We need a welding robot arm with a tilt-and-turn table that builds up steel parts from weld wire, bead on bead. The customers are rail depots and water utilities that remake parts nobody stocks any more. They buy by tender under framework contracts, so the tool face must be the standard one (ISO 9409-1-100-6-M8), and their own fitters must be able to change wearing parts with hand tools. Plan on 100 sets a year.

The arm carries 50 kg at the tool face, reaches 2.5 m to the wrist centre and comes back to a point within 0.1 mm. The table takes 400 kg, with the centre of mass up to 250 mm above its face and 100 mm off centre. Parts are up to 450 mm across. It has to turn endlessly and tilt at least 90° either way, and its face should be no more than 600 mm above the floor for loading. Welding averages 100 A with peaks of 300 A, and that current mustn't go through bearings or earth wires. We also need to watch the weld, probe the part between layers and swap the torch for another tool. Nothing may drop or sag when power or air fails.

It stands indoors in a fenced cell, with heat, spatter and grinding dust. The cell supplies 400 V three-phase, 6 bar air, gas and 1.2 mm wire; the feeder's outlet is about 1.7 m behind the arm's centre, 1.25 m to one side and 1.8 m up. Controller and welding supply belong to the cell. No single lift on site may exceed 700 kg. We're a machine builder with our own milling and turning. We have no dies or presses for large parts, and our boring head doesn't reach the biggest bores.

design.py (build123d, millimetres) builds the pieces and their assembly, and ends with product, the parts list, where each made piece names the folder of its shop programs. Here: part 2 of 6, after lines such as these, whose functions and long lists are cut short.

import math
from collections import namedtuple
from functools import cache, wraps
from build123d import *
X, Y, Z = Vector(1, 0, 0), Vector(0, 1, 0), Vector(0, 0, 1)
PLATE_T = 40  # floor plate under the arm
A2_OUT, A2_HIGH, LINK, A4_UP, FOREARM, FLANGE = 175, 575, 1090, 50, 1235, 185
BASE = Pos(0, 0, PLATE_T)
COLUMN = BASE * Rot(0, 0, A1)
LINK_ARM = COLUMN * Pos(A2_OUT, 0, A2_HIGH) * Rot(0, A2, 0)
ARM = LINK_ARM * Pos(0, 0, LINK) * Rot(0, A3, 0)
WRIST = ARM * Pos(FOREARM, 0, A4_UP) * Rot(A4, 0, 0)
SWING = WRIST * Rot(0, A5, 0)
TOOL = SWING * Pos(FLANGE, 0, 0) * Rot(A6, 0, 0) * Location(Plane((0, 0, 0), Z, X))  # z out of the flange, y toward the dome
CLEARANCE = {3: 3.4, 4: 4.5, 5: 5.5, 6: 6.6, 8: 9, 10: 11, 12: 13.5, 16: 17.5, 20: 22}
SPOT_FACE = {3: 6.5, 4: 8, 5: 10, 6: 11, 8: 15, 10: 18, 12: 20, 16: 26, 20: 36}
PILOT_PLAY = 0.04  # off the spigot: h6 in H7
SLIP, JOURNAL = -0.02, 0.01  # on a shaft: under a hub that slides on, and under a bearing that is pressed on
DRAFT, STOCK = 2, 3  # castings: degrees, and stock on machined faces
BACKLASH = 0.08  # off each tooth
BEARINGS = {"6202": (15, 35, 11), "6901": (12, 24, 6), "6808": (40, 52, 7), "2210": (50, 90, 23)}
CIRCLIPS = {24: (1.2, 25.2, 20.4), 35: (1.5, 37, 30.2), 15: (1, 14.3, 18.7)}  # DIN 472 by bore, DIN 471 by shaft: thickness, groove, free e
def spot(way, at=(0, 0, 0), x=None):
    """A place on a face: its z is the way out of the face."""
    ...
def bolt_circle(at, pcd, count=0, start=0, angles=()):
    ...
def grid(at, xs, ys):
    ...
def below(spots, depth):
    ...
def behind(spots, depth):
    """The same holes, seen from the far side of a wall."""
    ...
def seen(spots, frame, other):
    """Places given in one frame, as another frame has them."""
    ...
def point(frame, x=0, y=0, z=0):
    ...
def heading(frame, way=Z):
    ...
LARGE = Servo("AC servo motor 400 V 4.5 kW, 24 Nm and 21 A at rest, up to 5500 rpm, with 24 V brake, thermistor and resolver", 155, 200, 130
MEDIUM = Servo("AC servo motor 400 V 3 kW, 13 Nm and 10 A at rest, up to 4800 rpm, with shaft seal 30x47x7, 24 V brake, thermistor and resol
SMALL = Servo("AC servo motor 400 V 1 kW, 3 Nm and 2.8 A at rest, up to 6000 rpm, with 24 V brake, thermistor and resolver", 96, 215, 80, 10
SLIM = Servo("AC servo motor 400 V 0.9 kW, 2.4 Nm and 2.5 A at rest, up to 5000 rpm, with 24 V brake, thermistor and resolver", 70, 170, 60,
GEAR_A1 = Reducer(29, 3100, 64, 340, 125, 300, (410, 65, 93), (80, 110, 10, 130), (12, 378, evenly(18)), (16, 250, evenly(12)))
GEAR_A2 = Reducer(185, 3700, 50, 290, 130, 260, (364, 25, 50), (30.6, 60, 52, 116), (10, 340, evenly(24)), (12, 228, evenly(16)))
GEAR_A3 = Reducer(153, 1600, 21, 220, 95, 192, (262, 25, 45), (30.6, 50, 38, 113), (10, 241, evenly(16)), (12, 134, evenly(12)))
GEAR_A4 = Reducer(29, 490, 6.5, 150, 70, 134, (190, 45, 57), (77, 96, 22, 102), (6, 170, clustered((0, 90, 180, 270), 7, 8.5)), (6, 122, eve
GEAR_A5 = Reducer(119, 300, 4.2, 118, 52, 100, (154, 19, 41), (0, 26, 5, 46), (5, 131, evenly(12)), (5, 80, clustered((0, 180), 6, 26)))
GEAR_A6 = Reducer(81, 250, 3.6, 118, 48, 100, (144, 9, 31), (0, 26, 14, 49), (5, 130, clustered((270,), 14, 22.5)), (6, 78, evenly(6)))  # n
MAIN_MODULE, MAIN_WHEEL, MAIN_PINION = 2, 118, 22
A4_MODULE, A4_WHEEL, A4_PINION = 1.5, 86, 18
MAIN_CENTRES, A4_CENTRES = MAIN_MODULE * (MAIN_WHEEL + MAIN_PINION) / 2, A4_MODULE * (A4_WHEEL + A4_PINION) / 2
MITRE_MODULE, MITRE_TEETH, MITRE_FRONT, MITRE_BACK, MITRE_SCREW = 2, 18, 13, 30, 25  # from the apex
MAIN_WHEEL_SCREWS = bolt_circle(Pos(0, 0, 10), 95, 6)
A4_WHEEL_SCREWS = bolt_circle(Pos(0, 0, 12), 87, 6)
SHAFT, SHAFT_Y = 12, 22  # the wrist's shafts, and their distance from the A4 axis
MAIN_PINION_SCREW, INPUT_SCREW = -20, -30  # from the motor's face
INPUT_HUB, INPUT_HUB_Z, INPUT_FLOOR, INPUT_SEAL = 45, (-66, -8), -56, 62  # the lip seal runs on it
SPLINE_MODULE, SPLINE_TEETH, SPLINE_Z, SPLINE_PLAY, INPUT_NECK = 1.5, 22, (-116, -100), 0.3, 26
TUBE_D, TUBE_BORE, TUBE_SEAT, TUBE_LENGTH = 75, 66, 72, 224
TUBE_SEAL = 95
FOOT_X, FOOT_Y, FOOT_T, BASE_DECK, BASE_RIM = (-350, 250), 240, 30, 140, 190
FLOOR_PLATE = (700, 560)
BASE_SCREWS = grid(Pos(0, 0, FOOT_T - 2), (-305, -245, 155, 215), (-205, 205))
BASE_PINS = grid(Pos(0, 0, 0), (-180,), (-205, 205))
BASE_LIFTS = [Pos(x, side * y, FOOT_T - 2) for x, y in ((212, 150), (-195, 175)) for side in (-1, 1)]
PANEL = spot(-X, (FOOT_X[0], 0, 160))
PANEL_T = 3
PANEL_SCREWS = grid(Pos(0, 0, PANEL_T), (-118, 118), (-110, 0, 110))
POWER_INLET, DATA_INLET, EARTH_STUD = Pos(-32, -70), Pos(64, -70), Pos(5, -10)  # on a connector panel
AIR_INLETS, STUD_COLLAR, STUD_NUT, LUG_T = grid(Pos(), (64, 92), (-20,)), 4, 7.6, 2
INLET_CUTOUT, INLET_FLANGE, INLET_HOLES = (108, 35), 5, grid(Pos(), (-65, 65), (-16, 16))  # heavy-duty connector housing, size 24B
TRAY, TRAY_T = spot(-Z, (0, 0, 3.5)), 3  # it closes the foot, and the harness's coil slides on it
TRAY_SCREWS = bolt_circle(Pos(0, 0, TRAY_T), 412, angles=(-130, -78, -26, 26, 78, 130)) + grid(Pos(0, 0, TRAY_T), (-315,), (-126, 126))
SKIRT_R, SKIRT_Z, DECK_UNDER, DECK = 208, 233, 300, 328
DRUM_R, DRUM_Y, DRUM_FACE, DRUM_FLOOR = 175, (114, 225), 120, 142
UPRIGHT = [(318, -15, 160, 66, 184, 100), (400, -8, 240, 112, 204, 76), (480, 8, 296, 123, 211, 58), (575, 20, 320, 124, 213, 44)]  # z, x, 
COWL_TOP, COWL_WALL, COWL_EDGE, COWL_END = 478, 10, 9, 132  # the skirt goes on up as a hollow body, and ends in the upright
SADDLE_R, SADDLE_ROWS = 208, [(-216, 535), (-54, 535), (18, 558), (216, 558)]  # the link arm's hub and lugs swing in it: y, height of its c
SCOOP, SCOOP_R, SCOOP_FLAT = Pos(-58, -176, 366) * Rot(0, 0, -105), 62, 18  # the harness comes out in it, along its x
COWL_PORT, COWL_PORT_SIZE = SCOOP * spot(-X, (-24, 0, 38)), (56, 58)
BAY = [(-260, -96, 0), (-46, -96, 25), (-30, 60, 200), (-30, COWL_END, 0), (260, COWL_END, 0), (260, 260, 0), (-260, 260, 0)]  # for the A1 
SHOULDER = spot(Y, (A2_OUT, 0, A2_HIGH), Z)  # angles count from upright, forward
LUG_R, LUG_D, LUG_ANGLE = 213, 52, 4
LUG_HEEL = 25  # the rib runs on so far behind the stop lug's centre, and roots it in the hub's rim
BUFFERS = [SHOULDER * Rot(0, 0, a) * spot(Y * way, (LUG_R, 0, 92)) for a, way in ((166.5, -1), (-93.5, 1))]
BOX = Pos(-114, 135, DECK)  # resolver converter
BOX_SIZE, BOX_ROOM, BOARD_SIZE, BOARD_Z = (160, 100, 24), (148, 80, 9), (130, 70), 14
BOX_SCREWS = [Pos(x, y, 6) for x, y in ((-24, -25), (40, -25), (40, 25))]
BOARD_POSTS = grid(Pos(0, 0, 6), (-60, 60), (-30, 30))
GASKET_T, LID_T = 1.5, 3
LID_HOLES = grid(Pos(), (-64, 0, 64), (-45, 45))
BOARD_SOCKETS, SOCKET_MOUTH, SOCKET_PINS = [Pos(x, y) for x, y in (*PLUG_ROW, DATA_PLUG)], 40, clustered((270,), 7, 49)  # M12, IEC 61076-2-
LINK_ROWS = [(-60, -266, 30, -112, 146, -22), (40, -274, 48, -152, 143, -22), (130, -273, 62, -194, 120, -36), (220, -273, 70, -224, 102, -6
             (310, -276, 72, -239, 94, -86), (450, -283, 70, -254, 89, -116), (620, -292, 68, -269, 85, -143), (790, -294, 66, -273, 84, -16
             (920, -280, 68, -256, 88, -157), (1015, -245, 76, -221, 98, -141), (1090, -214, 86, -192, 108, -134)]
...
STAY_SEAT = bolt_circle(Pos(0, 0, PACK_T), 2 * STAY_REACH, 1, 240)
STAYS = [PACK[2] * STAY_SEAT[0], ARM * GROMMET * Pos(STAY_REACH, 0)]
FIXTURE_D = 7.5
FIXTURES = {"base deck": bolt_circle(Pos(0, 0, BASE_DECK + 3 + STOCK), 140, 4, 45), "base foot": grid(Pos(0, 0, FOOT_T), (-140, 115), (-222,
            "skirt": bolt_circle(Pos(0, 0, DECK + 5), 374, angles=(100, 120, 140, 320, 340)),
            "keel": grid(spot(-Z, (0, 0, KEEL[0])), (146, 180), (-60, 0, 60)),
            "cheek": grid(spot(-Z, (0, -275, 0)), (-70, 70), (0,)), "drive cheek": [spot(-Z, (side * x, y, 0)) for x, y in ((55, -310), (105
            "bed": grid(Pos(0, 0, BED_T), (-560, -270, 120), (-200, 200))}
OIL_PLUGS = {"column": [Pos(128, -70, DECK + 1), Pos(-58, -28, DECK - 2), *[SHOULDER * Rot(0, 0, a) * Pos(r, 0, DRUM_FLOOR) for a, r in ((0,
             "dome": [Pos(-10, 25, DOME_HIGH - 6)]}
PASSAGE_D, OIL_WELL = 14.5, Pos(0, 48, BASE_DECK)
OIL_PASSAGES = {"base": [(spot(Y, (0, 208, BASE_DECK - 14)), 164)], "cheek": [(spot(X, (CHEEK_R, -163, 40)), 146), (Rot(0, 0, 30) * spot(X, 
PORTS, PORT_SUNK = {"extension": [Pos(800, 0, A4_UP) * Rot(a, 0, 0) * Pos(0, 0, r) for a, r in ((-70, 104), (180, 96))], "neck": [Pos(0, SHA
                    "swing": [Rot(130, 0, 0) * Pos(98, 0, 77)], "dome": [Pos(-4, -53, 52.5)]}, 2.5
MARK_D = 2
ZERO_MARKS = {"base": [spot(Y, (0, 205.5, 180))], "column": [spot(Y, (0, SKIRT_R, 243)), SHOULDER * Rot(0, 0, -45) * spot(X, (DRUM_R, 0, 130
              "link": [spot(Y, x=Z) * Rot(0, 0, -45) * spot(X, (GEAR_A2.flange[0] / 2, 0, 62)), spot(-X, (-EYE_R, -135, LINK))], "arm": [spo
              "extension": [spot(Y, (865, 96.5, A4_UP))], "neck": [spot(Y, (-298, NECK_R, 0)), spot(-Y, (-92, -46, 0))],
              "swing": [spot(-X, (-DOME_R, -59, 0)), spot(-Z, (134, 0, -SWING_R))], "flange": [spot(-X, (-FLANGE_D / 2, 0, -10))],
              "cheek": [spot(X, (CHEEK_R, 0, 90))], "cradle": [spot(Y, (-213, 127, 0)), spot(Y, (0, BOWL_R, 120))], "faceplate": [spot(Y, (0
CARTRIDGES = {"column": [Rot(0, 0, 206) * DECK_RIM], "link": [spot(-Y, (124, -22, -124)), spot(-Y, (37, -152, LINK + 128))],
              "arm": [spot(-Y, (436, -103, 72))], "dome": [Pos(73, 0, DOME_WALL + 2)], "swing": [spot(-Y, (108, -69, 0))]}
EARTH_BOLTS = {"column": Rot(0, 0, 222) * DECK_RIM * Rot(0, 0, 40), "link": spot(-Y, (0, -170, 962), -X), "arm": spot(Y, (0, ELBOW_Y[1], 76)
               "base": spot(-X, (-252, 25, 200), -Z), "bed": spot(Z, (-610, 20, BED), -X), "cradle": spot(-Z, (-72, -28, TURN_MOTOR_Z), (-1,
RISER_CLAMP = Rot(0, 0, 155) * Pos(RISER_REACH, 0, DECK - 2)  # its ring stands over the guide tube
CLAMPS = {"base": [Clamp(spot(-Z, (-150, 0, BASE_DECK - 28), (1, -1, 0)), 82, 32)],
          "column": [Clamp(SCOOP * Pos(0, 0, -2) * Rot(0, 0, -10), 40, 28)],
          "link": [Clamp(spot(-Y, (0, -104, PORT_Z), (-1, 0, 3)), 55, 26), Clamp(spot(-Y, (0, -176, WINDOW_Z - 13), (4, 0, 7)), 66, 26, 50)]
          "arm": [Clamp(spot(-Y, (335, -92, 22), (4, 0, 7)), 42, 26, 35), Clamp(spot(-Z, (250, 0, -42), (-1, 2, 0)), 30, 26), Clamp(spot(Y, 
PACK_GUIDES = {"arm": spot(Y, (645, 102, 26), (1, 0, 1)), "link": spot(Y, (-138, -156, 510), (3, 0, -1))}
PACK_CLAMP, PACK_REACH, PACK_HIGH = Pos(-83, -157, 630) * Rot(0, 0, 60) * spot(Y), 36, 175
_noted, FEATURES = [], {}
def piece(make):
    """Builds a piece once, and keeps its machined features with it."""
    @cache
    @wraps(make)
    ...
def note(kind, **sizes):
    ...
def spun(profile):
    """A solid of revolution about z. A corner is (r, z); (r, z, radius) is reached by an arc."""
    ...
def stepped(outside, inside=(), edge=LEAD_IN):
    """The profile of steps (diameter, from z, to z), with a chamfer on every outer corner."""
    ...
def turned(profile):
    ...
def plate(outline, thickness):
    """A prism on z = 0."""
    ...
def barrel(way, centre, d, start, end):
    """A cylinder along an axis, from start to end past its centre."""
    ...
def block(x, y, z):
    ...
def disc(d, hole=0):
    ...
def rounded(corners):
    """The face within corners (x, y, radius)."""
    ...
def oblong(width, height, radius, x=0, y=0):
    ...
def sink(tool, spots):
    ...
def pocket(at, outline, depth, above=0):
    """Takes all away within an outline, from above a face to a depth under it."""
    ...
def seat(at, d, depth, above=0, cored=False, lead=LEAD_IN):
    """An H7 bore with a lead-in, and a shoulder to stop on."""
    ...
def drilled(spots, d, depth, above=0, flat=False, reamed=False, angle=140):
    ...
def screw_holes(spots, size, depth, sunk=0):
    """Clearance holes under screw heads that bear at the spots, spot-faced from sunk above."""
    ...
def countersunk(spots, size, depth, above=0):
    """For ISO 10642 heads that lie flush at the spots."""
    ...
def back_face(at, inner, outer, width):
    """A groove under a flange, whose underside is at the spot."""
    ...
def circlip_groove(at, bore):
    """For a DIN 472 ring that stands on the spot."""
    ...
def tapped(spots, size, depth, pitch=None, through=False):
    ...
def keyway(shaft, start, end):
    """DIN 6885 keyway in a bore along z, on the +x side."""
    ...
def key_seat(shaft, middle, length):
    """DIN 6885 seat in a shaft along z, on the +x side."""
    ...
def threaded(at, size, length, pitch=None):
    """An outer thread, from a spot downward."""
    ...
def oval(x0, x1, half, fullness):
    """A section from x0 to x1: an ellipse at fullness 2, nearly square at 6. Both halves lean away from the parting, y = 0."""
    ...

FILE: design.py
def eased(rows, count=16):
    """Rows at even steps, on curves that pass through the given ones and never overshoot them."""
    rates = [[(v - u) / (b[0] - a[0]) for u, v in zip(a, b)] for a, b in zip(rows, rows[1:])]
    slopes = [rates[0], *([2 * p * q / (p + q) if p * q > 0 else 0 for p, q in zip(a, b)] for a, b in zip(rates, rates[1:])), rates[-1]]
    for i in range(count):
        at = rows[0][0] + (rows[-1][0] - rows[0][0]) * i / (count - 1)
        k = sum(row[0] < at for row in rows[1:-1])
        h = rows[k + 1][0] - rows[k][0]
        t = (at - rows[k][0]) / h
        yield [(1 + 2 * t) * (1 - t) ** 2 * a + t * (1 - t) ** 2 * h * p + t * t * (3 - 2 * t) * b + t * t * (t - 1) * h * q for a, b, p, q in zip(rows[k], rows[k + 1], slopes[k], slopes[k + 1])]


def lofted(sections, ruled=False):
    return Solid.make_loft([section.outer_wire() for section in sections], ruled)


def prism(at, outline, height):
    return at * Solid.extrude(outline, Z * height)


def pad(at, width, length, radius, depth, draft=DRAFT):
    """A drafted boss with its top at a spot."""
    grow = depth * math.tan(math.radians(draft))
    return at * lofted([Pos(0, 0, -depth) * oblong(width + 2 * grow, length + 2 * grow, radius + grow), oblong(width, length, radius)], True)


def flank(module, teeth, backlash):
    """Root, foot, middle and tip of an involute flank, as (radius, angle from the middle of its tooth)."""
    pitch, pressure = module * teeth / 2, math.radians(20)
    base, root, tip = pitch * math.cos(pressure), pitch - 1.25 * module, pitch + module
    foot = max(base, root + 0.1 * module)
    rolled = [(r, math.acos(min(1, base / r))) for r in (root, foot, (foot + tip) / 2, tip)]
    return [(r, (math.pi * module / 2 - backlash) / 2 / pitch + math.tan(pressure) - pressure - math.tan(a) + a) for r, a in rolled]


def tooth_gap(module, teeth, backlash):
    """The gap between two teeth, about +x, open past their tips."""
    side = [Vector(r, 0).rotate(Axis.Z, 180 / teeth - math.degrees(a)) for r, a in flank(module, teeth, backlash)]
    side.append(side[3] + (side[3] - side[2]) * 0.3)
    other = [Vector(p.X, -p.Y) for p in side]
    edges = [edge for s in (side, other) for edge in (Edge.make_line(*s[:2]), Edge.make_three_point_arc(*s[1:4]), Edge.make_line(*s[3:]))]
    return Face(Wire([*edges, Edge.make_line(side[0], other[0]), Edge.make_line(side[4], other[4])]))


def spur_teeth(module, teeth, start, end):
    note("teeth", module=module, teeth=teeth, start=start, end=end)
    sink(prism(Pos(0, 0, start), tooth_gap(module, teeth, BACKLASH), end - start), bolt_circle(Pos(), 0, teeth, 180 / teeth))


def threads(part):
    """The tapped holes and threaded ends of a piece."""
    return [{"male": f["kind"] == "threaded", "d": f["d"], "pitch": f["pitch"], "from": point(at), "to": point(at, 0, 0, -f["depth"])}
            for f in FEATURES[id(part)] if f["kind"] in ("tapped", "threaded") for at in f["spots"]]


# ================================================================ the arm's castings
# Each *_casting gives the form as cast, with its stock, and the rooms that cores leave in it.
def motor_seat(at, servo, hole, wall, through=True):
    seat(at, servo.pilot, 5)
    pocket(at * Pos(0, 0, -5), disc(hole), wall - 4.5)
    tapped(bolt_circle(at, servo.pcd, 4, 45), servo.screw, wall, through=through)


def seal_seat(motor):
    """For the lip seal in front of a motor."""
    seat(motor * Pos(0, 0, -5), INPUT_SEAL, 12)


def boss_threads(spots, size, depth, d=20, above=6, pitch=None, through=False):
    drilled(spots, d, 0, above, flat=True)
    tapped(spots, size, depth, pitch, through=through or pitch == 1)


def oil_ports(name, wall):
    drilled(PORTS[name], 9, wall, angle=118)
    tapped(PORTS[name], 10, 12, 1, through=wall < 20)


def oil_passages(name):
    for at, depth in OIL_PASSAGES[name]:
        drilled([at], PASSAGE_D, depth, angle=118)
        tapped([at], 16, 16, 1.5)


def zero_marks(name):
    drilled(ZERO_MARKS[name], MARK_D, 2, angle=118)


def clamp_spots(name):
    return [clamp.at for clamp in CLAMPS[name]]


def clamp_eye(stem, bore, lean):
    neck = bore / 2 + 9
    return Pos(0, 0, stem - neck) * Rot(0, -lean, 0) * Pos(0, 0, neck)


@piece
def make_floor_plate():
    with BuildPart() as part:
        with BuildSketch() as outline:
            with Locations((sum(FOOT_X) / 2, 0)):
                RectangleRounded(*FLOOR_PLATE, 30)
        plate(outline.sketch, PLATE_T)
        top = Pos(0, 0, PLATE_T)
        drilled(grid(top * Pos(sum(FOOT_X) / 2, 0), (-324, 324), (-250, 0, 250)), 22, PLATE_T + 1)  # floor anchors
        tapped([top * Pos(at.position.X, at.position.Y) for at in BASE_SCREWS], 20, PLATE_T, through=True)
        drilled([top * at for at in BASE_PINS], 16, 20, reamed=True, angle=118)
    return part.part


def tray_outline(play=0):
    r, half, rear = 216 + play, 136 + play, FOOT_X[0] + 10 - play
    side = [(rear, -half, 12), (-200 - play, -half, 20), (-112, -r, 120), (r, -r, r)]
    return rounded(side + [(x, -y, radius) for x, y, radius in side[::-1]])


@piece
def make_base_tray():
    with BuildPart() as part:
        plate(tray_outline(), TRAY_T)
        countersunk(TRAY_SCREWS, 4, TRAY_T)
    return part.part


@cache
def base_casting():
    with BuildPart() as form:
        add(pad(Pos(sum(FOOT_X) / 2, 0, FOOT_T), FOOT_X[1] - FOOT_X[0] - 2, 2 * FOOT_Y - 2, 35, FOOT_T + STOCK))
        add(spun([(0, 10), (232, 10), (230, FOOT_T + 1), (210, 52, 22), (205, BASE_RIM), (180, BASE_RIM), (177, BASE_DECK + 3 + STOCK), (0, BASE_DECK + 3 + STOCK)]))
        add(pad(Pos(-288, 0, 296), 112, 258, 10, 286, 1))  # connector housing
        add(pad(Pos(-220, 0, 128), 80, 200, 10, 118))
        add(prism(PANEL * Pos(0, 0, -20), oblong(256, 250, 10), 20))
    with BuildPart() as room:
        add(spun([(0, -STOCK), (196, -STOCK), (192, 95), (178, 109, -14), (32, 109), (32, 150), (0, 150)]))
        add(prism(spot(-X, (-150, 0, 56)), oblong(176, 118, 12), 120))
        add(prism(spot(-X, (-244, 0, 140)), oblong(232, 286, 12), 86))
        add(prism(PANEL * Pos(0, 0, -30), oblong(212, 220, 12), 30 + STOCK))
        add(pad(EARTH_BOLTS["base"], 24, 24, 10, 9), mode=Mode.SUBTRACT)
    return form.part, room.part


@piece
def make_base():
    form, room = base_casting()
    with BuildPart() as part:
        add(form)
        add(room, mode=Mode.SUBTRACT)
        drilled(FIXTURES["base deck"] + FIXTURES["base foot"], FIXTURE_D, 37)
        pocket(spot(-Z, (sum(FOOT_X) / 2, 0, 0)), oblong(612, 492, 40), 0, STOCK)
        pocket(spot(-Z, (0, 0, BASE_DECK - 28)), disc(322, 214), 0, STOCK)
        pocket(spot(-Z), tray_outline(1), TRAY.position.Z)
        drilled(behind(BASE_PINS, 0), 16, 21, reamed=True, angle=118)
        pocket(Pos(0, 0, BASE_DECK + 3), disc(GEAR_A1.d + 8), 0, STOCK)  # the reducer's case turns 2 above it
        seat(Pos(0, 0, BASE_DECK + 3), GEAR_A1.hub, 3)
        seat(Pos(0, 0, BASE_DECK), TUBE_SEAT, 32)
        screw_holes(facing(hub_holes("A1"), BASE), 16, 28)
        drilled(BASE_SCREWS, SPOT_FACE[20], 0, 4, flat=True)
        screw_holes(behind(BASE_SCREWS, FOOT_T - 2), 20, FOOT_T)
        tapped(below([PANEL * at for at in PANEL_SCREWS], PANEL_T), 6, 12)
        tapped(below([TRAY * at for at in TRAY_SCREWS], TRAY_T), 4, 9)
        tapped(clamp_spots("base"), 8, 11)
        tapped([EARTH_BOLTS["base"]], 6, 11)
        zero_marks("base")
        oil_passages("base")
        drilled([OIL_WELL], 10, 12, angle=118)
        boss_threads(BASE_LIFTS, 16, FOOT_T - 2, SPOT_FACE[20], 4, through=True)
    return part.part


@cache
def column_casting():
    def upright(wall):
        return lofted([Pos(0, 0, z) * rounded([(x0 + wall, y0 + wall, 22 - wall), (x1 - wall, y0 + wall, 15 - wall), (x1 - wall, y1 - wall, r - wall - 1), (x0 + wall, y1 - wall, 22 - wall)])
                       for z, x0, x1, y0, y1, r in eased(UPRIGHT)])

    def cowl(wall):
        r, scoop, foot = SKIRT_R - 3 - wall, SCOOP_R + wall, DECK if wall else DECK_UNDER
        with BuildPart() as body:
            add(Rot(0, 0, 150) * spun([(0, foot), (r, foot), (r - 3, COWL_TOP - wall), (0, COWL_TOP - wall)]))
            add(lofted([spot(Y, (A2_OUT, y, z), Z) * disc(2 * (SADDLE_R + wall)) for y, z in eased(SADDLE_ROWS, 25)]), mode=Mode.SUBTRACT)
            add(SCOOP * spun([(0, -wall), (SCOOP_FLAT, -wall), (scoop, SCOOP_R - SCOOP_FLAT, SCOOP_FLAT - scoop), (scoop, COWL_TOP), (0, COWL_TOP)]), mode=Mode.SUBTRACT)
            if not wall:
                fillet([edge for edge in body.edges() if edge.center().Z > foot + 1], COWL_EDGE)
        return body.part

    bay = prism(Pos(0, 0, DECK), rounded(BAY), COWL_TOP)
    with BuildPart() as form:
        add(cowl(0))
        add(bay, mode=Mode.SUBTRACT)
        add(Rot(0, 0, 180) * spun([(0, SKIRT_Z - STOCK), (SKIRT_R, SKIRT_Z - STOCK), (SKIRT_R, DECK_UNDER - 4), (SKIRT_R - 3, DECK_UNDER), (0, DECK_UNDER)]))
        add([pad(at, 22, 22, 10, 10) for at in (*CARTRIDGES["column"], EARTH_BOLTS["column"])])
        add(upright(0))
        add(SHOULDER * spun([(0, DRUM_Y[0]), (DRUM_R - 8, DRUM_Y[0]), (DRUM_R, DRUM_Y[0] + 8, -8), (DRUM_R, DRUM_Y[1] - 12), (DRUM_R - 12, DRUM_Y[1], -12), (0, DRUM_Y[1])]))
        add(pad(spot(X, (A2_OUT + DRUM_R + 6, 166, A2_HIGH - 26)), 88, 70, 6, 30, 12))
        for at in BUFFERS:
            add(at * Pos(0, 0, -17) * Solid.make_box(70, 92, 34, Plane((-46, -20 if heading(at, Y)[1] > 0 else -72, -17))).cut(at.inverse() * SHOULDER * Solid.make_cylinder(187, DRUM_Y[0])))
        sink(prism(spot(X, (SKIRT_R - 29, 0, 274)), oblong(28, 35, 6), 40), bolt_circle(Pos(), 0, angles=GEAR_A1.case_screws[2]))  # windows over the screws' ends
    with BuildPart() as room:
        add(cowl(COWL_WALL))
        add([bay, upright(0), block((-30, SKIRT_R), (COWL_END - COWL_WALL, COWL_END), (DECK, COWL_TOP)), block((72, SKIRT_R), (-SKIRT_R, -10), (DECK, COWL_TOP)),
             SCOOP * Pos(0, 0, -40) * Solid.make_cylinder(13, 40)], mode=Mode.SUBTRACT)  # solid where the saddle nears the deck, and under the clamp
        add(prism(COWL_PORT, oblong(*COWL_PORT_SIZE, 24), 60))
        add(spun([(0, SKIRT_Z - STOCK), (167, SKIRT_Z - STOCK), (167, DECK_UNDER - 10), (157, DECK_UNDER, -10), (40, DECK_UNDER), (40, DECK), (0, DECK)]))
        add(upright(13).cut(SHOULDER * Solid.make_cylinder(DRUM_R - 3, 300)))
        add(prism(Pos(55, 118, DECK_UNDER - 5), oblong(80, 40, 15), 35))
        add(SHOULDER * spun([(0, DRUM_FLOOR + STOCK), (146, DRUM_FLOOR + STOCK), (156, DRUM_FLOOR + STOCK + 10, -10), (159, DRUM_Y[1] + 1), (0, DRUM_Y[1] + 1)]))
    return form.part, room.part


@piece
def make_column():
    form, room = column_casting()
    a1_motor, a2_motor = seen([MOTOR["A1"], MOTOR["A2"]], Pos(), COLUMN)
    with BuildPart() as part:
        add(form)
        add(room, mode=Mode.SUBTRACT)
        under = spot(-Z, (0, 0, SKIRT_Z))
        drilled(FIXTURES["skirt"], FIXTURE_D, FIXTURES["skirt"][0].position.Z - SKIRT_Z + STOCK)
        pocket(under, disc(2 * SKIRT_R + 8, 326), 0, STOCK)
        seat(under, GEAR_A1.d, 34, cored=True)
        tapped(facing(case_holes("A1", rear=True), COLUMN), 12, 23, through=True)
        pocket(a1_motor, oblong(132, 132, 20), 0, 7)
        seat(a1_motor, MEDIUM.pilot, 5)
        tapped(bolt_circle(a1_motor, MEDIUM.pcd, 4, 45), MEDIUM.screw, 22, through=True)
        pocket(spot(-Z, (-MAIN_CENTRES, 0, DECK_UNDER)), disc(53), 18, 12)  # for the pinion
        seat(spot(-Z, (0, 0, DECK_UNDER)), TUBE_SEAL, 10)  # lip seal on the guide tube
        tapped(below([BOX * at for at in BOX_SCREWS], 6), 5, 12)
        boss_threads(clamp_spots("column") + [RISER_CLAMP], 8, 12, above=3)
        tapped(CARTRIDGES["column"], 8, 12)
        tapped([EARTH_BOLTS["column"]], 6, 11)
        drum = spot(-Y, (A2_OUT, DRUM_Y[0] + STOCK, A2_HIGH))
        pocket(drum, disc(GEAR_A2.d + 14), 0, STOCK)  # the reducer's case turns 2 off it
        seat(drum, GEAR_A2.hub, DRUM_FACE - drum.position.Y)
        pocket(a2_motor, disc(264), 0, STOCK)
        motor_seat(a2_motor, LARGE, 50, DRUM_FLOOR - DRUM_FACE)
        seal_seat(a2_motor)
        screw_holes(seen(below(hub_holes("A2"), DRUM_FACE - DRUM_FLOOR), Pos(), COLUMN), 12, DRUM_FLOOR - DRUM_FACE)
        boss_threads(OIL_PLUGS["column"], 10, 26 + STOCK, above=7, pitch=1)
        tapped(BUFFERS, 8, 14)
        zero_marks("column")
    return part.part


@cache
def link_casting():
    def section(z, outer, narrow, shoulder, wide, inner, wall=0):
        r = 17 - wall
        side = [(narrow - wall / 2, outer + 2 + wall, r), (wide - wall, shoulder + wall / 2, r), (wide - wall, inner - 2 - wall, r + 6)]
        return Pos(0, 0, z) * rounded([(0, outer + wall, 0), *side, (0, inner + 2 - wall, 0), *[(-x, y, r) for x, y, r in side[::-1]]])

    def nose(wall):
        crown, corner, slope = HUB_CROWN - wall, HUB_CORNER - wall, math.asin((HUB_R - HUB_CORNER) / (HUB_CROWN - HUB_CORNER))
        y = HUB_TIP + HUB_CROWN - crown * math.cos(slope)
        return [(0, HUB_TIP + wall), (crown * math.sin(slope), y, -crown), (HUB_R - wall, y + corner * math.cos(slope), -corner)]

    hub, eye, rim = spot(Y, x=Z), spot(Y, (0, 0, LINK), Z), GEAR_A2.flange[0] / 2
    with BuildPart() as form:
        add(lofted([section(*row) for row in eased(LINK_ROWS, 20)]))
        split(bisect_by=Plane(LINK_SOLE))
        fillet(form.faces().filter_by(GeomType.PLANE).sort_by(Axis.Z)[0].edges(), SOLE_EDGE)
        add(hub * spun([*nose(0), (HUB_R, HUB_FLANGE[0]), (rim, HUB_FLANGE[0]), (rim, HUB_FLANGE[1] + STOCK), (0, HUB_FLANGE[1] + STOCK)]))
        fillet(form.edges(Select.NEW), HUB_BLEND)
        lug = hub * Rot(0, 0, LUG_ANGLE)  # stop lug, and its rib
        add(lug * Pos(LUG_R, 0) * spun([(0, 40), (LUG_D / 2 - 8, 40), (LUG_D / 2, 48, -8), (LUG_D / 2, 92), (LUG_D / 2 - 8, 100, -8), (0, 100)]))
        add(prism(lug * Pos(0, 0, 53), rounded([(170, -LUG_HEEL, 0), (LUG_R, -LUG_HEEL, 0), (236, 6, 0), (176, 122, 150), (82, 176, 6), (74, 154, 0)]), 15))
        add(prism(hub * Rot(0, 0, 135) * Pos(0, 0, 13), rounded([(150, -9, 0), (183, -9, 0), (186, -28, 3), (200, -26, 5), (200, 26, 5), (186, 28, 3), (183, 9, 0), (150, 9, 0)]), 36))
        add(prism(hub * Rot(0, 0, 135) * Pos(0, 0, -22), oblong(56, 24, 10, 162), 24))
        add(eye * spun([(0, EYE_Y[0]), (EYE_R - 12, EYE_Y[0]), (EYE_R, EYE_Y[0] + 12, -12), (EYE_R, EYE_Y[1] + 3), (0, EYE_Y[1] + 3)]))
        add(prism(eye * Rot(0, 0, 16) * Pos(0, 0, -152), rounded([(100, -36, 0), (147, -14, 12), (147, 14, 12), (100, 36, 0)]), 22))
        faces = [[(Rot(0, 0, a) * Pos(STOP_R + r, off)).position for r in (-17, 19)] for a, off in zip(STOP_ANGLES, (STOP_OFF, -STOP_OFF))]
        add(prism(eye * Pos(0, 0, -185), rounded([(p.X, p.Y, 3) for p in faces[0] + faces[1][::-1]]), 85))  # A3 stop
        add(pad(spot(-X, PACK_GUIDES["link"].position + (-16, -6, 0), Z), 40, 14, 4, 72))  # lug for the hose pack's guide
        add(PACK_CLAMP * Pos(0, 0, -12) * Solid.make_cone(19, 11, 12))
        add(lofted([Pos(0, outer, z) * rounded([(0, -3, 0), (7, 1, 0), (0, 5, 0), (-7, 1, 0)]) for z, outer, *_ in list(eased(LINK_ROWS, 20))[4:16]]))  # rib between the pads
    with BuildPart() as room:
        add(lofted([section(*row, LINK_WALL) for row in [(-2 * HUB_BLEND, *LINK_ROWS[0][1:]), *eased(LINK_ROWS, 20)]]))  # it runs out through the sole and its blend
        add([hub * spun([*nose(-1), (HUB_R + 1, 0), (0, 0)]), eye * Pos(0, 0, -400) * Solid.make_cylinder(101, 400)], mode=Mode.SUBTRACT)
        add([at * Pos(0, 0, -12) * Solid.make_cylinder(15, 12) for at in clamp_spots("link") + below([PACK_CLAMP], 11) + [EARTH_BOLTS["link"]]], mode=Mode.SUBTRACT)
        sink(prism(Pos(0, 0, -13), oblong(124, 68, 16), 16), LINK_PADS)
        add(prism(spot(-Y, (0, -228, WINDOW_Z)), oblong(66, 86, 30), 80))
        add(barrel(-Y, (0, 0, PORT_Z), 62, 240, 300))
        add(hub * spun([*nose(LINK_WALL), (HUB_R - LINK_WALL, 42), (142, 50), (142, HUB_FLANGE[1] + STOCK), (0, HUB_FLANGE[1] + STOCK)]))
        add(eye * spun([(0, -270), (82, -270), (82, EYE_FLOOR - STOCK), (0, EYE_FLOOR - STOCK)]))
    return form.part, room.part


@piece
def make_link_arm():
    form, room = link_casting()
    ring = facing(case_holes("A2", rear=True), LINK_ARM)
    with BuildPart() as part:
        add(form)
        add(room, mode=Mode.SUBTRACT)
        hub = spot(Y, (0, HUB_FLANGE[1], 0))
        pocket(hub, disc(GEAR_A2.flange[0] + 4, 276), 0, STOCK)
        seat(hub, GEAR_A2.d, 26, cored=True)
        screw_holes([at for k, at in enumerate(ring) if k in A2_OPEN], 10, 20)
        tapped([at for k, at in enumerate(ring) if k not in A2_OPEN], 10, 20, through=True)
        seat(spot(Y, (0, EYE_Y[1] + 3, LINK)), GEAR_A3.hub, 3)
        screw_holes(facing(hub_holes("A3"), LINK_ARM), 12, 28)
        cap = spot(-Y, (0, EYE_Y[0] + 5, LINK))
        pocket(cap, disc(CAP_D + 2, 140), 0, 38)
        pocket(spot(-Y, (0, EYE_FLOOR, LINK)), disc(160, 108), 0, STOCK)
        tapped(below([cap * at for at in CAP_SCREWS], 4), 5, 10)
        for at in LINK_PADS:
            pocket(at, oblong(104, 48, 11), 0, 13)
            tapped(grid(at, (-30, 0, 30), (0,)), 8, 13, through=True)
        boss_threads(DRESS_BOSSES, 8, 15, 30)
        tapped(clamp_spots("link"), 8, 11)
        boss_threads([PACK_GUIDES["link"]], 8, 16, through=True)
        tapped([PACK_CLAMP], 10, 12)
        tapped(CARTRIDGES["link"], 8, 10)
        tapped([EARTH_BOLTS["link"]], 6, 11)
        zero_marks("link")
    return part.part


@piece
def make_elbow_cap():
    with BuildPart() as part:
        with BuildSketch() as outline:
            Circle(CAP_D / 2)
        plate(outline.sketch, 4)
        countersunk(CAP_SCREWS, 5, 4)
    return part.part


@piece
def make_dress_boss():
    with BuildPart() as part:
        turned(stepped([(8, -12.5, -2.5), (6.2, -2.5, 0), (28, 0, 22)], edge=0.8))
        threaded(Pos(0, 0, -2.5), 8, 10)
        tapped([Pos(0, 0, 22)], 8, 12)
    return part.part


@cache
def arm_casting():
    def barrel_loft(wall):
        return lofted([spot(X, (x, 0, 0), Z) * oval(z0 + wall, z1 - wall, half - wall, n) for x, z0, z1, half, n in eased(ARM_ROWS, 20)])

    hub, (near, far) = spot(Y, x=Z), ELBOW_Y
    with BuildPart() as form:
        add(barrel_loft(0))
        add(hub * spun([(0, near - STOCK), (ELBOW_R - 6, near - STOCK), (ELBOW_R, 0), (ELBOW_R - 4, 46), (ELBOW_R - 30, 72, -28), (92, 74), (88, far + STOCK), (0, far + STOCK)]))
        add(pad(BUFFER_BLOCK, *BLOCK_SIZE, 6, 84))
        add([pad(Pos(x, 0, z + 2), length, width, 8, 40, 8) for x, z, length, width in TOP_PADS])
        add(pad(HATCH * Pos(0, 0, 2), *HATCH_SIZE, 30, 27, 6))
        add([at * Pos(0, 0, -16) * Solid.make_cone(20, 13, 18) for at in clamp_spots("arm") + [PACK_GUIDES["arm"]] + CARTRIDGES["arm"] + SIDE_BOSSES])
    with BuildPart() as room:
        add(barrel_loft(ARM_WALL))
        add(hub * spun([(0, -60), (ELBOW_R - 14, -60), (ELBOW_R - 14, 42), (ELBOW_R - 30, 58, -16), (0, 58)]))
        add([barrel(Y, (0, 0, 0), 2 * ELBOW_R - 10, -120, near + ELBOW_RING), barrel(Y, (0, 0, 0), 200, 58, 120), block((ARM_REAR - 10, ARM_REAR + 16), (-150, 150), (-100, 250)),
             block((ARM_SEAM - 34, ARM_SEAM + 10), (-150, 150), (-100, 250)), prism(SCALLOP * Pos(0, 0, -17), oblong(64, 38, 17), 33)], mode=Mode.SUBTRACT)
        add(barrel(-Y, (0, 0, 0), GEAR_A3.d - 2 * STOCK, 45, 100))
        add(prism(HATCH * Pos(0, 0, -40), oblong(*[size - 2 * HATCH_RIM for size in HATCH_SIZE], 16), 44))
        add([barrel(X, (0, 0, A4_UP), 138, ARM_SEAM - 40, ARM_SEAM + STOCK), barrel(X, (0, 0, A4_UP + A4_CENTRES), 38, ARM_SEAM - 40, ARM_SEAM + STOCK)])
    return form.part, room.part


@piece
def make_arm_housing():
    form, room = arm_casting()
    a3_motor, a4_motor = seen([MOTOR["A3"], MOTOR["A4"]], Pos(), ARM)
    with BuildPart() as part:
        add(form)
        add(room, mode=Mode.SUBTRACT)
        elbow = spot(-Y, (0, ELBOW_Y[0], 0))
        pocket(elbow, disc(2 * ELBOW_R - 9, 206), 0, STOCK + 2)
        seat(elbow, GEAR_A3.d, ELBOW_RING + 1, cored=True)
        tapped(facing(case_holes("A3", rear=True), ARM), 10, 27)
        pocket(a3_motor, disc(186), 0, STOCK + 2)
        motor_seat(a3_motor, MEDIUM, 50, 22)
        seal_seat(a3_motor)
        pocket(spot(-X, (ARM_REAR, 0, 99)), oblong(130, 194, 12), 0, STOCK)
        motor_seat(a4_motor, SMALL, 44, 16)
        pocket(GROMMET, disc(DUCT_D + 0.1), 17)
        tapped(seen(STAYS[1:], Pos(), ARM), 6, 16, through=True)
        pocket(SEAM * Pos(0, 7), disc(220, 100), 0, STOCK)
        tapped(SEAM_HOLES, 10, 25)
        drilled(SEAM_PINS, 8, 10, reamed=True, angle=118)
        for x, z, length, width in TOP_PADS:
            pocket(Pos(x, 0, z), oblong(length + 14, width + 14, 11), 0, 3)
            tapped(grid(Pos(x, 0, z), (0,), (12 - width / 2, width / 2 - 12)), 8, 10)
        pocket(HATCH, oblong(*[size + 4 for size in HATCH_SIZE], 30), 0, STOCK)
        tapped(below([HATCH * at for at in HATCH_SCREWS], HATCH_T), 5, 9)
        tapped([EARTH_BOLTS["arm"]], 6, 11)
        boss_threads(clamp_spots("arm") + [PACK_GUIDES["arm"]] + CARTRIDGES["arm"] + SIDE_BOSSES, 8, 11)
        pocket(SCALLOP, rounded([(-34, -16, 7), (24, -18, 14), (24, 15, 14), (-34, 1, 7)]), 0, 14)
        tapped([SCALLOP], 8, 10)
        tapped(ELBOW_BUFFERS, 6, 14)
        zero_marks("arm")
    return part.part


@piece
def make_hatch_cover():
    with BuildPart() as part:
        with BuildSketch() as outline:
            RectangleRounded(*HATCH_SIZE, 30)
            with Locations(*below(HATCH_SCREWS, HATCH_T)):
                Circle(CLEARANCE[5] / 2, mode=Mode.SUBTRACT)
        plate(outline.sketch, HATCH_T)
    return part.part


@cache
def extension_casting():
    rear, front, length = BULKHEAD[0] - STOCK - ARM_SEAM, BULKHEAD[1] - ARM_SEAM, ARM_END - ARM_SEAM + STOCK
    with BuildPart() as form:
        for x, z, r in EXTENSION_ROWS:
            with BuildSketch(Plane(spot(X, (x, 0, z), -Z))):
                Circle(r)
        loft()
    with BuildPart() as room:
        add(SEAM * spun([(0, -STOCK), (69, -STOCK), (69, rear), (42, rear), (42, front), (69, front), (69, length), (0, length)]))
        add(barrel(X, A4_SHAFT.position, 50, ARM_SEAM + rear, A4_BEARING_X[2] + 3), mode=Mode.SUBTRACT)
        add(barrel(X, A4_SHAFT.position, 46, ARM_SEAM - STOCK, ARM_SEAM + rear))
    return form.part, room.part

@piece
def make_extension():
    form, room = extension_casting()
    bore, half = BEARINGS["6202"][1], (ARM_END - ARM_SEAM) / 2
    wall, pinion = spot(-X, (BULKHEAD[0], 0, A4_UP)), A4_SHAFT * spot(-Z, (0, 0, BULKHEAD[0]))
    with BuildPart() as part:
        add(form)
        add(room, mode=Mode.SUBTRACT)
        pocket(spot(-X, (ARM_SEAM, 0, A4_UP + 7)), disc(216, 110), 0, STOCK)
        screw_holes(behind(SEAM_HOLES, 0), 10, half)
        drilled(behind(SEAM_PINS, 0), 8, 12, reamed=True)
        pocket(wall, disc(132, 72), 0, STOCK)
        pocket(pinion, disc(bore + 7), 0, STOCK)
        seat(wall, TUBE_SEAL, 10)
        seat(pinion, bore, A4_BEARING_X[2] - BULKHEAD[0])
        pocket(A4_SHAFT * spot(-Z, (0, 0, A4_BEARING_X[2])), disc(bore - 3), A4_TEETH_X[1] + 3 - A4_BEARING_X[2])
        circlip_groove(A4_SHAFT * spot(-Z, (0, 0, A4_BEARING_X[0])), bore)
        front = spot(X, (ARM_END, 0, A4_UP))
        pocket(front, disc(204, 120), 0, STOCK)
        seat(front, GEAR_A4.d, 14, cored=True)
        screw_holes(SEAM_SCREWS, 10, half)
        tapped(facing(case_holes("A4", rear=True), ARM), 6, 15)
        tapped([AIR_UNION], 8, 11)
        oil_ports("extension", 37)
        zero_marks("extension")
    return part.part


@cache
def neck_casting():
    def neck_loft(wall):
        def section(x, w, h, facet):
            w, h, facet, r = w - wall, h - wall, facet - wall / 2, 12 - wall
            half = [(w - 1, h - facet, r), (w - facet, h, r), (facet - w, h, r), (1 - w, h - facet, r)]
            return spot(X, (x, 0, 0)) * rounded([(w, 0, 0), *half, (-w, 0, 0), *[(-u, -v, r) for u, v, r in half]])
        return lofted([section(*row) for row in eased(NECK_ROWS)])

    (back, front), (near, far) = NECK_FLANGE, HEAD_Y
    with BuildPart() as form:
        add(neck_loft(0))
        with Locations(NECK_DIMPLE):
            Sphere(DIMPLE_R, mode=Mode.SUBTRACT)
        add(spot(X) * spun([(0, back - 2), (NECK_R, back - 2), (NECK_R, front + 2), (48, front + 8), (0, front + 8)]))
        add(spot(Y) * spun([(0, near - 2), (HEAD_R, near - 2), (HEAD_R, far - 8), (HEAD_R - 8, far, -8), (23, far), (23, PULLEY_Y + STOCK), (0, PULLEY_Y + STOCK)]))
    with BuildPart() as room:
        add(neck_loft(7))
        add([block((-50, 0), (-80, 80), (-80, 80)), block((back - 10, front + 12), (-80, 80), (-80, 80))], mode=Mode.SUBTRACT)
        add(barrel(X, (0, 0, 0), 76, back - 2, front + 13))
        add(barrel(Y, (0, 0, 0), HEAD_BORE - 2 * STOCK, near - 2, SHAFT_Y + MITRE_BACK - STOCK))
    return form.part, room.part


@piece
def make_neck():
    form, room = neck_casting()
    floor = SHAFT_Y + MITRE_BACK
    with BuildPart() as part:
        add(form)
        add(room, mode=Mode.SUBTRACT)
        back = spot(-X, (NECK_FLANGE[0] - 2, 0, 0))
        seat(back, GEAR_A4.hub, 2)
        back_face(spot(-X, (NECK_FLANGE[1], 0, 0)), 111, 2 * NECK_R, 10)
        screw_holes(facing(hub_holes("A4"), WRIST), 6, 14)
        seat(spot(-Y, (0, HEAD_Y[0] - 2, 0)), GEAR_A5.hub, 2)
        pocket(spot(-Y, (0, HEAD_Y[0], 0)), disc(HEAD_BORE), floor - HEAD_Y[0])
        tapped(facing(hub_holes("A5"), WRIST), 5, 15)
        drilled(END_CAPS, 25, HEAD_R + HEAD_BORE / 2 + 0.5)  # its point leads the bearings in
        for cap_at, at in zip(END_CAPS, NECK_CIRCLIPS):
            seat(cap_at, END_CAP_D, END_CAP_DEEP, 1)
            seat(at, 24, 6, 4)
            seat(at * Pos(0, 0, -6), 20, 8, 1)  # lip seal
            circlip_groove(at, 24)
        boss = spot(Y, (0, PULLEY_Y, 0))
        pocket(boss, disc(56), 0, STOCK)
        pocket(boss, disc(84, BEARINGS["6808"][0] + SLIP), 7)
        seat(boss, 24, PULLEY_Y - floor + 1)
        for at in NECK_CIRCLIPS[2:]:
            circlip_groove(at, 24)
        oil_ports("neck", 24)
        zero_marks("neck")
    return part.part


@cache
def swing_casting():
    with BuildPart() as form:
        add(spot(X) * spun([(0, 61), (30, 61), (SWING_R - 4, 113), (SWING_R, 124, -18), (SWING_R, SWING_FRONT + STOCK), (0, SWING_FRONT + STOCK)]))
        add(barrel(Y, (0, 0, 0), 2 * DOME_R, RING_Y[0] - STOCK, RING_Y[1]))
        add(lofted([spot(X, (x, 0, 0)) * oval(y0, y1, half, n) for x, y0, y1, half, n in eased(THROAT_ROWS)]))
        add(pad(BELT_SIDE * Pos(98, 0, STOCK), 62, 64, 10, 48))
        add(CARTRIDGES["swing"][0] * Pos(0, 0, -12) * Solid.make_cone(16, 11, 14))
    with BuildPart() as room:
        add(spot(X) * spun([(0, 73), (27, 73), (27, 100), (46, 120), (56, 125), (56, SWING_FRONT + STOCK), (0, SWING_FRONT + STOCK)]))
        add(barrel(-Y, (0, 0, 0), GEAR_A5.d - 2 * STOCK, 40, STOCK - RING_Y[0]))
        add(prism(spot(Y, (0, RING_Y[1], 0)), rounded([(-90, -100, 0), (114, -100, 0), (44, 0, 0), (114, 100, 0), (-90, 100, 0)]), 115))  # the neck's swing
        add(barrel(Y, (0, 0, 0), 2 * HEAD_R + 8, RING_Y[1], 63))
    return form.part, room.part


@piece
def make_swing_housing():
    form, room = swing_casting()
    with BuildPart() as part:
        add(form)
        add(room, mode=Mode.SUBTRACT)
        ring, front = spot(-Y, (0, RING_Y[0], 0)), spot(X, (SWING_FRONT, 0, 0))
        pocket(ring, disc(2 * DOME_R + 2, 104), 0, STOCK + 2)
        seat(ring, GEAR_A5.d, 15, cored=True)
        tapped(facing(case_holes("A5"), SWING), 5, 16)
        pocket(front, disc(2 * SWING_R + 8, 104), 0, STOCK)
        seat(front, GEAR_A6.d, 18)
        pocket(front * Pos(0, 0, -18), disc(60), SWING_FRONT - 88)
        tapped(facing(case_holes("A6", rear=True), SWING), 5, 15)
        pocket(BELT_SIDE * Pos(90, 0), oblong(90, 84, 11), 0, 8)
        lay = BELT_SIDE * Pos(LAY_X, 0)
        drilled([lay], 22.6, BELT_Y - 25, flat=True)
        seat(lay, 24, BELT_Y - MITRE_BACK)
        circlip_groove(LAY_CIRCLIP, 24)
        tapped(below([BELT_SIDE * at for at in BELT_PLATE_SCREWS], BELT_PLATE_T), 5, 10)
        drilled([BELT_SIDE * at for at in BELT_PLATE_PINS], 5, 8, reamed=True)
        boss_threads(CARTRIDGES["swing"], 8, 10, 15, 3)
        oil_ports("swing", 49)
        zero_marks("swing")
    return part.part


@piece
def make_dome():
    bore = GEAR_A5.flange[0] / 2
    with BuildPart() as part:
        turned([(bore + 0.5, 0), (DOME_R - 0.5, 0), (DOME_R, 0.5), (DOME_R, DOME_WALL - 4), (DOME_R - 4, DOME_WALL + 2.9, -8), (0, DOME_HIGH, -151),
                (0, 41), (52, 41), (70, 30), (70, 23), (bore, 23), (bore, 0.5)])
        countersunk(DOME_SCREWS, 4, 7, 0.3)
        boss_threads(OIL_PLUGS["dome"], 10, 13, 18, 6, pitch=1)
        oil_ports("dome", 16)
        pocket(DOME_PAD, oblong(44, 22, 5, 0, -5), 0, 10)
        tapped(DOME_PAD_SCREWS, 4, 7.5)
        boss_threads(CARTRIDGES["dome"], 8, 10, 15, 14)
    return part.part


@piece
def make_output_flange():  # ISO 9409-1-100-6-M8
    with BuildPart() as part:
        turned(stepped([(FLANGE_D, -FLANGE_T - 3, 0)], [(GEAR_A6.hub, -FLANGE_T - 3, -FLANGE_T), (40, -FLANGE_T, -7), (63, -7, 0)]))
        screw_holes(seen(below(hub_holes("A6"), -7), Pos(), TOOL), 6, 7, 7)
        tapped(TOOL_SCREWS, 8, FLANGE_T + 3, through=True)
        drilled(TOOL_PIN, 8, 8, reamed=True)
        zero_marks("flange")
    return part.part


# ================================================================ gears, shafts and carriers
def set_screw_spot(z, radius):
    return spot(X, (radius, 0, z))


@piece
def make_centre_gear():
    with BuildPart() as part:
        turned(stepped([(MAIN_MODULE * (MAIN_WHEEL + 2), -2, 20)], [(GEAR_A1.sleeve[1], -2, 0), (GEAR_A1.sleeve[0], 0, 10), (205, 10, 20)]))
        screw_holes(MAIN_WHEEL_SCREWS, 6, 10)
        spur_teeth(MAIN_MODULE, MAIN_WHEEL, -2, 20)
    return part.part


@piece
def make_main_pinion():
    with BuildPart() as part:
        turned(stepped([(MAIN_MODULE * (MAIN_PINION + 2), -54, -30), (38, -30, -8)], [(24, -54, -8)]))
        keyway(24, -54, -8)
        tapped([set_screw_spot(MAIN_PINION_SCREW, 19)], 5, 4, through=True)
        spur_teeth(MAIN_MODULE, MAIN_PINION, -54, -30)
    return part.part


@piece
def make_input_shaft():
    with BuildPart() as part:
        turned(stepped([(SPLINE_MODULE * (SPLINE_TEETH + 2), *SPLINE_Z), (INPUT_NECK, SPLINE_Z[1], INPUT_HUB_Z[0]), (INPUT_HUB, *INPUT_HUB_Z)],
                       [(0, SPLINE_Z[0], INPUT_FLOOR), (MEDIUM.shaft, INPUT_FLOOR, INPUT_HUB_Z[1])]))
        keyway(MEDIUM.shaft, -44, INPUT_HUB_Z[1])
        tapped([set_screw_spot(INPUT_SCREW, INPUT_HUB / 2)], 5, 8, through=True)
        spur_teeth(SPLINE_MODULE, SPLINE_TEETH, *SPLINE_Z)
    return part.part


@piece
def make_a4_wheel():
    with BuildPart() as part:
        turned(stepped([(A4_MODULE * (A4_WHEEL + 2), -2, 12)], [(GEAR_A4.sleeve[1], -2, 0), (78, 0, 12)]))
        screw_holes(A4_WHEEL_SCREWS, 4, 12)
        spur_teeth(A4_MODULE, A4_WHEEL, -2, 12)
    return part.part


@piece
def make_a4_pinion():
    (start, _, shoulder), journal, (clip, groove, _) = A4_BEARING_X, BEARINGS["6202"][0], CIRCLIPS[15]
    with BuildPart() as part:
        turned(stepped([(SHAFT, A4_PINION_END, BULKHEAD[0] - 2), (journal + SLIP, BULKHEAD[0] - 2, start - clip - 0.1), (groove, start - clip - 0.1, start), (journal + JOURNAL, start, shoulder),
                        (19, shoulder, A4_TEETH_X[0]), (A4_MODULE * (A4_PINION + 2), *A4_TEETH_X)]))
        spur_teeth(A4_MODULE, A4_PINION, *A4_TEETH_X)
    return part.part


def mitre_gap(share):
    """One side of a tooth gap of the mitre gear about +x, at that share of the cone distance."""
    cone = MITRE_MODULE * MITRE_TEETH / 2 * math.sqrt(2)
    corners = [Vector(r, 0).rotate(Axis.Z, 180 / (MITRE_TEETH * math.sqrt(2)) - math.degrees(a)) - X * cone for r, a in flank(MITRE_MODULE, MITRE_TEETH * math.sqrt(2), 2 * BACKLASH)]
    corners.append(corners[3] + (corners[3] - corners[2]) * 0.3)
    return [(Vector(p.X, p.Y, cone) * share).rotate(Axis.Y, 45) for p in corners]


@piece
def make_mitre_gear():  # bought in lapped pairs; its Zerol teeth are drawn straight
    pitch, rise = MITRE_MODULE * MITRE_TEETH / 2, MITRE_MODULE / math.sqrt(2)
    gaps = []
    for share in (0.55, 1.05):
        side = mitre_gap(share)
        other = [Vector(p.X, -p.Y, p.Z) for p in side]
        edges = [edge for s in (side, other) for edge in (Edge.make_line(*s[:2]), Edge.make_three_point_arc(*s[1:4]), Edge.make_line(*s[3:]))]
        gaps.append(Wire([*edges, Edge.make_line(side[0], other[0]), Edge.make_line(side[4], other[4])]))
    with BuildPart() as part:
        turned([(6.5, MITRE_FRONT), (MITRE_FRONT * (pitch + rise) / (pitch - rise), MITRE_FRONT), (pitch + rise, pitch - rise), (pitch - 3, pitch + 3), (11, pitch + 3),
                (11, MITRE_BACK - 1), (7.5, MITRE_BACK - 1), (7.5, MITRE_BACK), (6.3, MITRE_BACK), (6, MITRE_BACK - 0.3), (6, MITRE_FRONT + 0.5)])
        sink(Solid.make_loft(gaps, True), bolt_circle(Pos(), 0, MITRE_TEETH, 180 / MITRE_TEETH))
        keyway(SHAFT, MITRE_FRONT, MITRE_BACK)
        tapped([set_screw_spot(MITRE_SCREW, 11)], 4, 3.5, through=True)
    return part.part


@piece
def make_wrist_shaft(name):
    """From a mitre gear's front face; z counts from its apex."""
    with BuildPart() as part:
        turned(stepped([(SHAFT + SLIP, MITRE_FRONT, SHAFT_ENDS[name])]))
        add([barrel(Z, (0, 0, z), SHAFT + JOURNAL, 0, BEARINGS["6901"][2]) for z in SHAFT_JOURNALS[name]])
        key_seat(SHAFT, MITRE_SCREW - 3, 14)
        if name in ("cross", "lay"):  # for the pulley
            key_seat(SHAFT, SHAFT_ENDS[name] - 9, 14)
    return part.part


@piece
def make_mitre_spacer():
    """Sets a driving mitre gear's depth of mesh, and leads its thrust into the bearing."""
    with BuildPart() as part:
        turned(stepped([(15, MITRE_BACK, -NECK_BEARING_X)], [(SHAFT + 0.1, MITRE_BACK, -NECK_BEARING_X)], 0.2))
    return part.part


@piece
def make_guide_tube():
    with BuildPart() as part:
        turned(stepped([(TUBE_SEAT + 0.08, -20, 0), (TUBE_D, 0, TUBE_LENGTH - 20)], [(TUBE_BORE, -20, TUBE_LENGTH - 20)], 0.8))
    return part.part


@piece
def make_pack_flange():
    thickness = PACK_PILOT + PACK_T
    with BuildPart() as part:
        with BuildSketch() as outline:
            Circle(PACK_D / 2)
        plate(outline.sketch, thickness)
        seat(spot(-Z), TUBE_D, PACK_PILOT)
        shafts = grid(Pos(0, 0, thickness), (-SHAFT_Y, SHAFT_Y), (0,))
        drilled(shafts, 20, thickness + 1)
        for at in shafts:  # the rear bearings float here, and those in the neck locate the shafts
            seat(at, 24, thickness + 1)
        screw_holes(below(PACK_SCREWS, -PACK_PILOT), 4, thickness)
        screw_holes(below(SHORT_POSTS, -thickness), 6, thickness)
        for at in below(SHORT_POSTS, -thickness):
            seat(at, POST_D, PACK_PILOT)
    return part.part


@piece
def make_motor_plate():
    with BuildPart() as part:
        with BuildSketch() as outline:
            Circle(PACK_D / 2)
        plate(outline.sketch, PACK_T)
        motor = Pos(SHAFT_Y, 0, PACK_T)
        seat(motor, SLIM.pilot, PACK_T + 1)
        tapped(bolt_circle(motor, SLIM.pcd, 4, 45), SLIM.screw, PACK_T, through=True)
        pocket(Pos(-34, 0, PACK_T), oblong(40, 54, 12), PACK_T + 1)  # for the other motor's shaft or plugs
        screw_holes(below(SHORT_POSTS + LONG_POSTS, -PACK_T) + STAY_SEAT, 6, PACK_T)
        for at in behind(SHORT_POSTS + LONG_POSTS, 0) + below(LONG_POSTS, -PACK_T):
            seat(at, POST_D, PACK_PILOT)
    return part.part


@piece
def make_post(length):
    with BuildPart() as part:
        turned(stepped([(POST_D + SLIP * (length in POST_LENGTHS), 0, length)], edge=0.3))
        tapped([Pos(0, 0, length), spot(-Z)], 6, 18)
    return part.part


def belt_outline(inset=0):
    return rounded([(-37 + inset, -37 + inset, 35 - inset), (131 - inset, -40 + inset, 14 - inset / 2), (131 - inset, 40 - inset, 14 - inset / 2), (-37 + inset, 37 - inset, 35 - inset)])


@piece
def make_belt_plate():
    with BuildPart() as part:
        plate(belt_outline(), BELT_PLATE_T)
        top = Pos(0, 0, BELT_PLATE_T)
        seat(top, BEARINGS["6808"][1] - 0.04, 7)  # pressed
        pocket(Pos(0, 0, 1), disc(49), 2)
        drilled([top * Pos(LAY_X, 0)], 21, BELT_PLATE_T + 1)
        seat(top * Pos(LAY_X, 0), 24, 6)
        countersunk(BELT_PLATE_SCREWS, 5, BELT_PLATE_T)  # the belt runs over them
        tapped(below([TENSIONER_SCREW], TENSIONER_HIGH), 5, BELT_PLATE_T, through=True)
        drilled(below(BELT_PLATE_PINS, -BELT_PLATE_T), 5, BELT_PLATE_T + 1, reamed=True)
        tapped(below(COVER_SCREWS, COVER_HIGH - 4 - BELT_PLATE_T), 4, BELT_PLATE_T, through=True)
    return part.part


@piece
def make_belt_cover():
    with BuildPart() as part:
        plate(belt_outline(), COVER_HIGH)
        pocket(spot(-Z), belt_outline(9.5), COVER_HIGH - 3)
        screw_holes(COVER_SCREWS, 4, COVER_HIGH - 4, 4)
    return part.part


# ================================================================ electrics
def inlet_holes():
    """Openings for the motor socket, the data socket and the earth stud."""
    return [POWER_INLET * oblong(*INLET_CUTOUT, 3), *[POWER_INLET * at * disc(CLEARANCE[4]) for at in INLET_HOLES], DATA_INLET * disc(20.4), EARTH_STUD * disc(8.4)]


@piece
def make_connector_panel():
    with BuildPart() as part:
        with BuildSketch() as outline:
            RectangleRounded(256, 244, 10)
            add(inlet_holes() + [at * disc(12.4) for at in AIR_INLETS], mode=Mode.SUBTRACT)
            with Locations(*below(PANEL_SCREWS, PANEL_T)):
                Circle(CLEARANCE[6] / 2, mode=Mode.SUBTRACT)
        plate(outline.sketch, PANEL_T)
    return part.part


@piece
def make_cable_duct():
    with BuildPart() as part:
        with BuildSketch():
            Circle(DUCT_D / 2)
            Circle(DUCT_BORE / 2, mode=Mode.SUBTRACT)
        extrude(amount=-DUCT_LENGTH)
    return part.part


@piece
def make_converter_box():
    length, width, height = BOX_SIZE
    with BuildPart() as part:
        plate(oblong(length, width, 10), height)
        pocket(Pos(0, 0, height), oblong(*BOX_ROOM), height - 6)
        screw_holes(BOX_SCREWS, 5, 6)
        tapped(BOARD_POSTS, 3, 6, through=True)
        tapped(below(LID_HOLES, -height), 4, 10)
    return part.part


@piece
def make_converter_gasket():
    with BuildPart() as part:
        with BuildSketch() as outline:
            RectangleRounded(*BOX_SIZE[:2], 10)
            RectangleRounded(*BOX_ROOM, mode=Mode.SUBTRACT)
            with Locations(*LID_HOLES):
                Circle(CLEARANCE[4] / 2, mode=Mode.SUBTRACT)
        plate(outline.sketch, GASKET_T)
    return part.part


@piece
def make_converter_lid():
    with BuildPart() as part:
        with BuildSketch() as outline:
            RectangleRounded(*BOX_SIZE[:2], 10)
            with Locations(*BOARD_SOCKETS):
                Circle(6.2, mode=Mode.SUBTRACT)
            with Locations(*LID_HOLES):
                Circle(CLEARANCE[4] / 2, mode=Mode.SUBTRACT)
        plate(outline.sketch, LID_T)
    return part.part


@piece
def make_converter_board():
    with BuildPart() as part:
        with BuildSketch():
            Rectangle(*BOARD_SIZE)
            with Locations(*below(BOARD_POSTS, 6)):
                Circle(1.6, mode=Mode.SUBTRACT)
        extrude(amount=1.6)
    return part.part


# ================================================================ tooling
def changer_outline():
    with BuildSketch() as outline:
        Circle(CHANGER_D / 2)
        Rectangle(CHANGER_D + 2, CHANGER_FLATS, mode=Mode.INTERSECT)
    return outline.sketch


def changer_side_holes(z, *more):
    """Module threads on the flat, and spare ports in the rim."""
    tapped(grid(spot(Y, (0, CHANGER_FLATS / 2, z)), (-21, -9, 9, 21), (-8, 8)), 3, 4)
    drilled([Rot(0, 0, a) * spot(X, (CHANGER_D / 2, 0, z)) for a in (15, 135, 165, 195, 225, 315, 345, *more)], 10, 5, angle=118)


@piece
def make_adapter():
    with BuildPart() as part:
        turned(stepped([(63 - PILOT_PLAY, -5, 0), (FLANGE_D + 5, 0, ADAPTER_T), (CYLINDER_D - PILOT_PLAY, ADAPTER_T, ADAPTER_T + 6)], [(0, -5, SPRING_Z[0]), (SPRING_D + 1, SPRING_Z[0], ADAPTER_T + 6)]))
        screw_holes(below(TOOL_SCREWS, -ADAPTER_T), 8, ADAPTER_T)
        drilled(below(TOOL_PIN, -ADAPTER_T), 8, ADAPTER_T + 1, reamed=True)
    return part.part
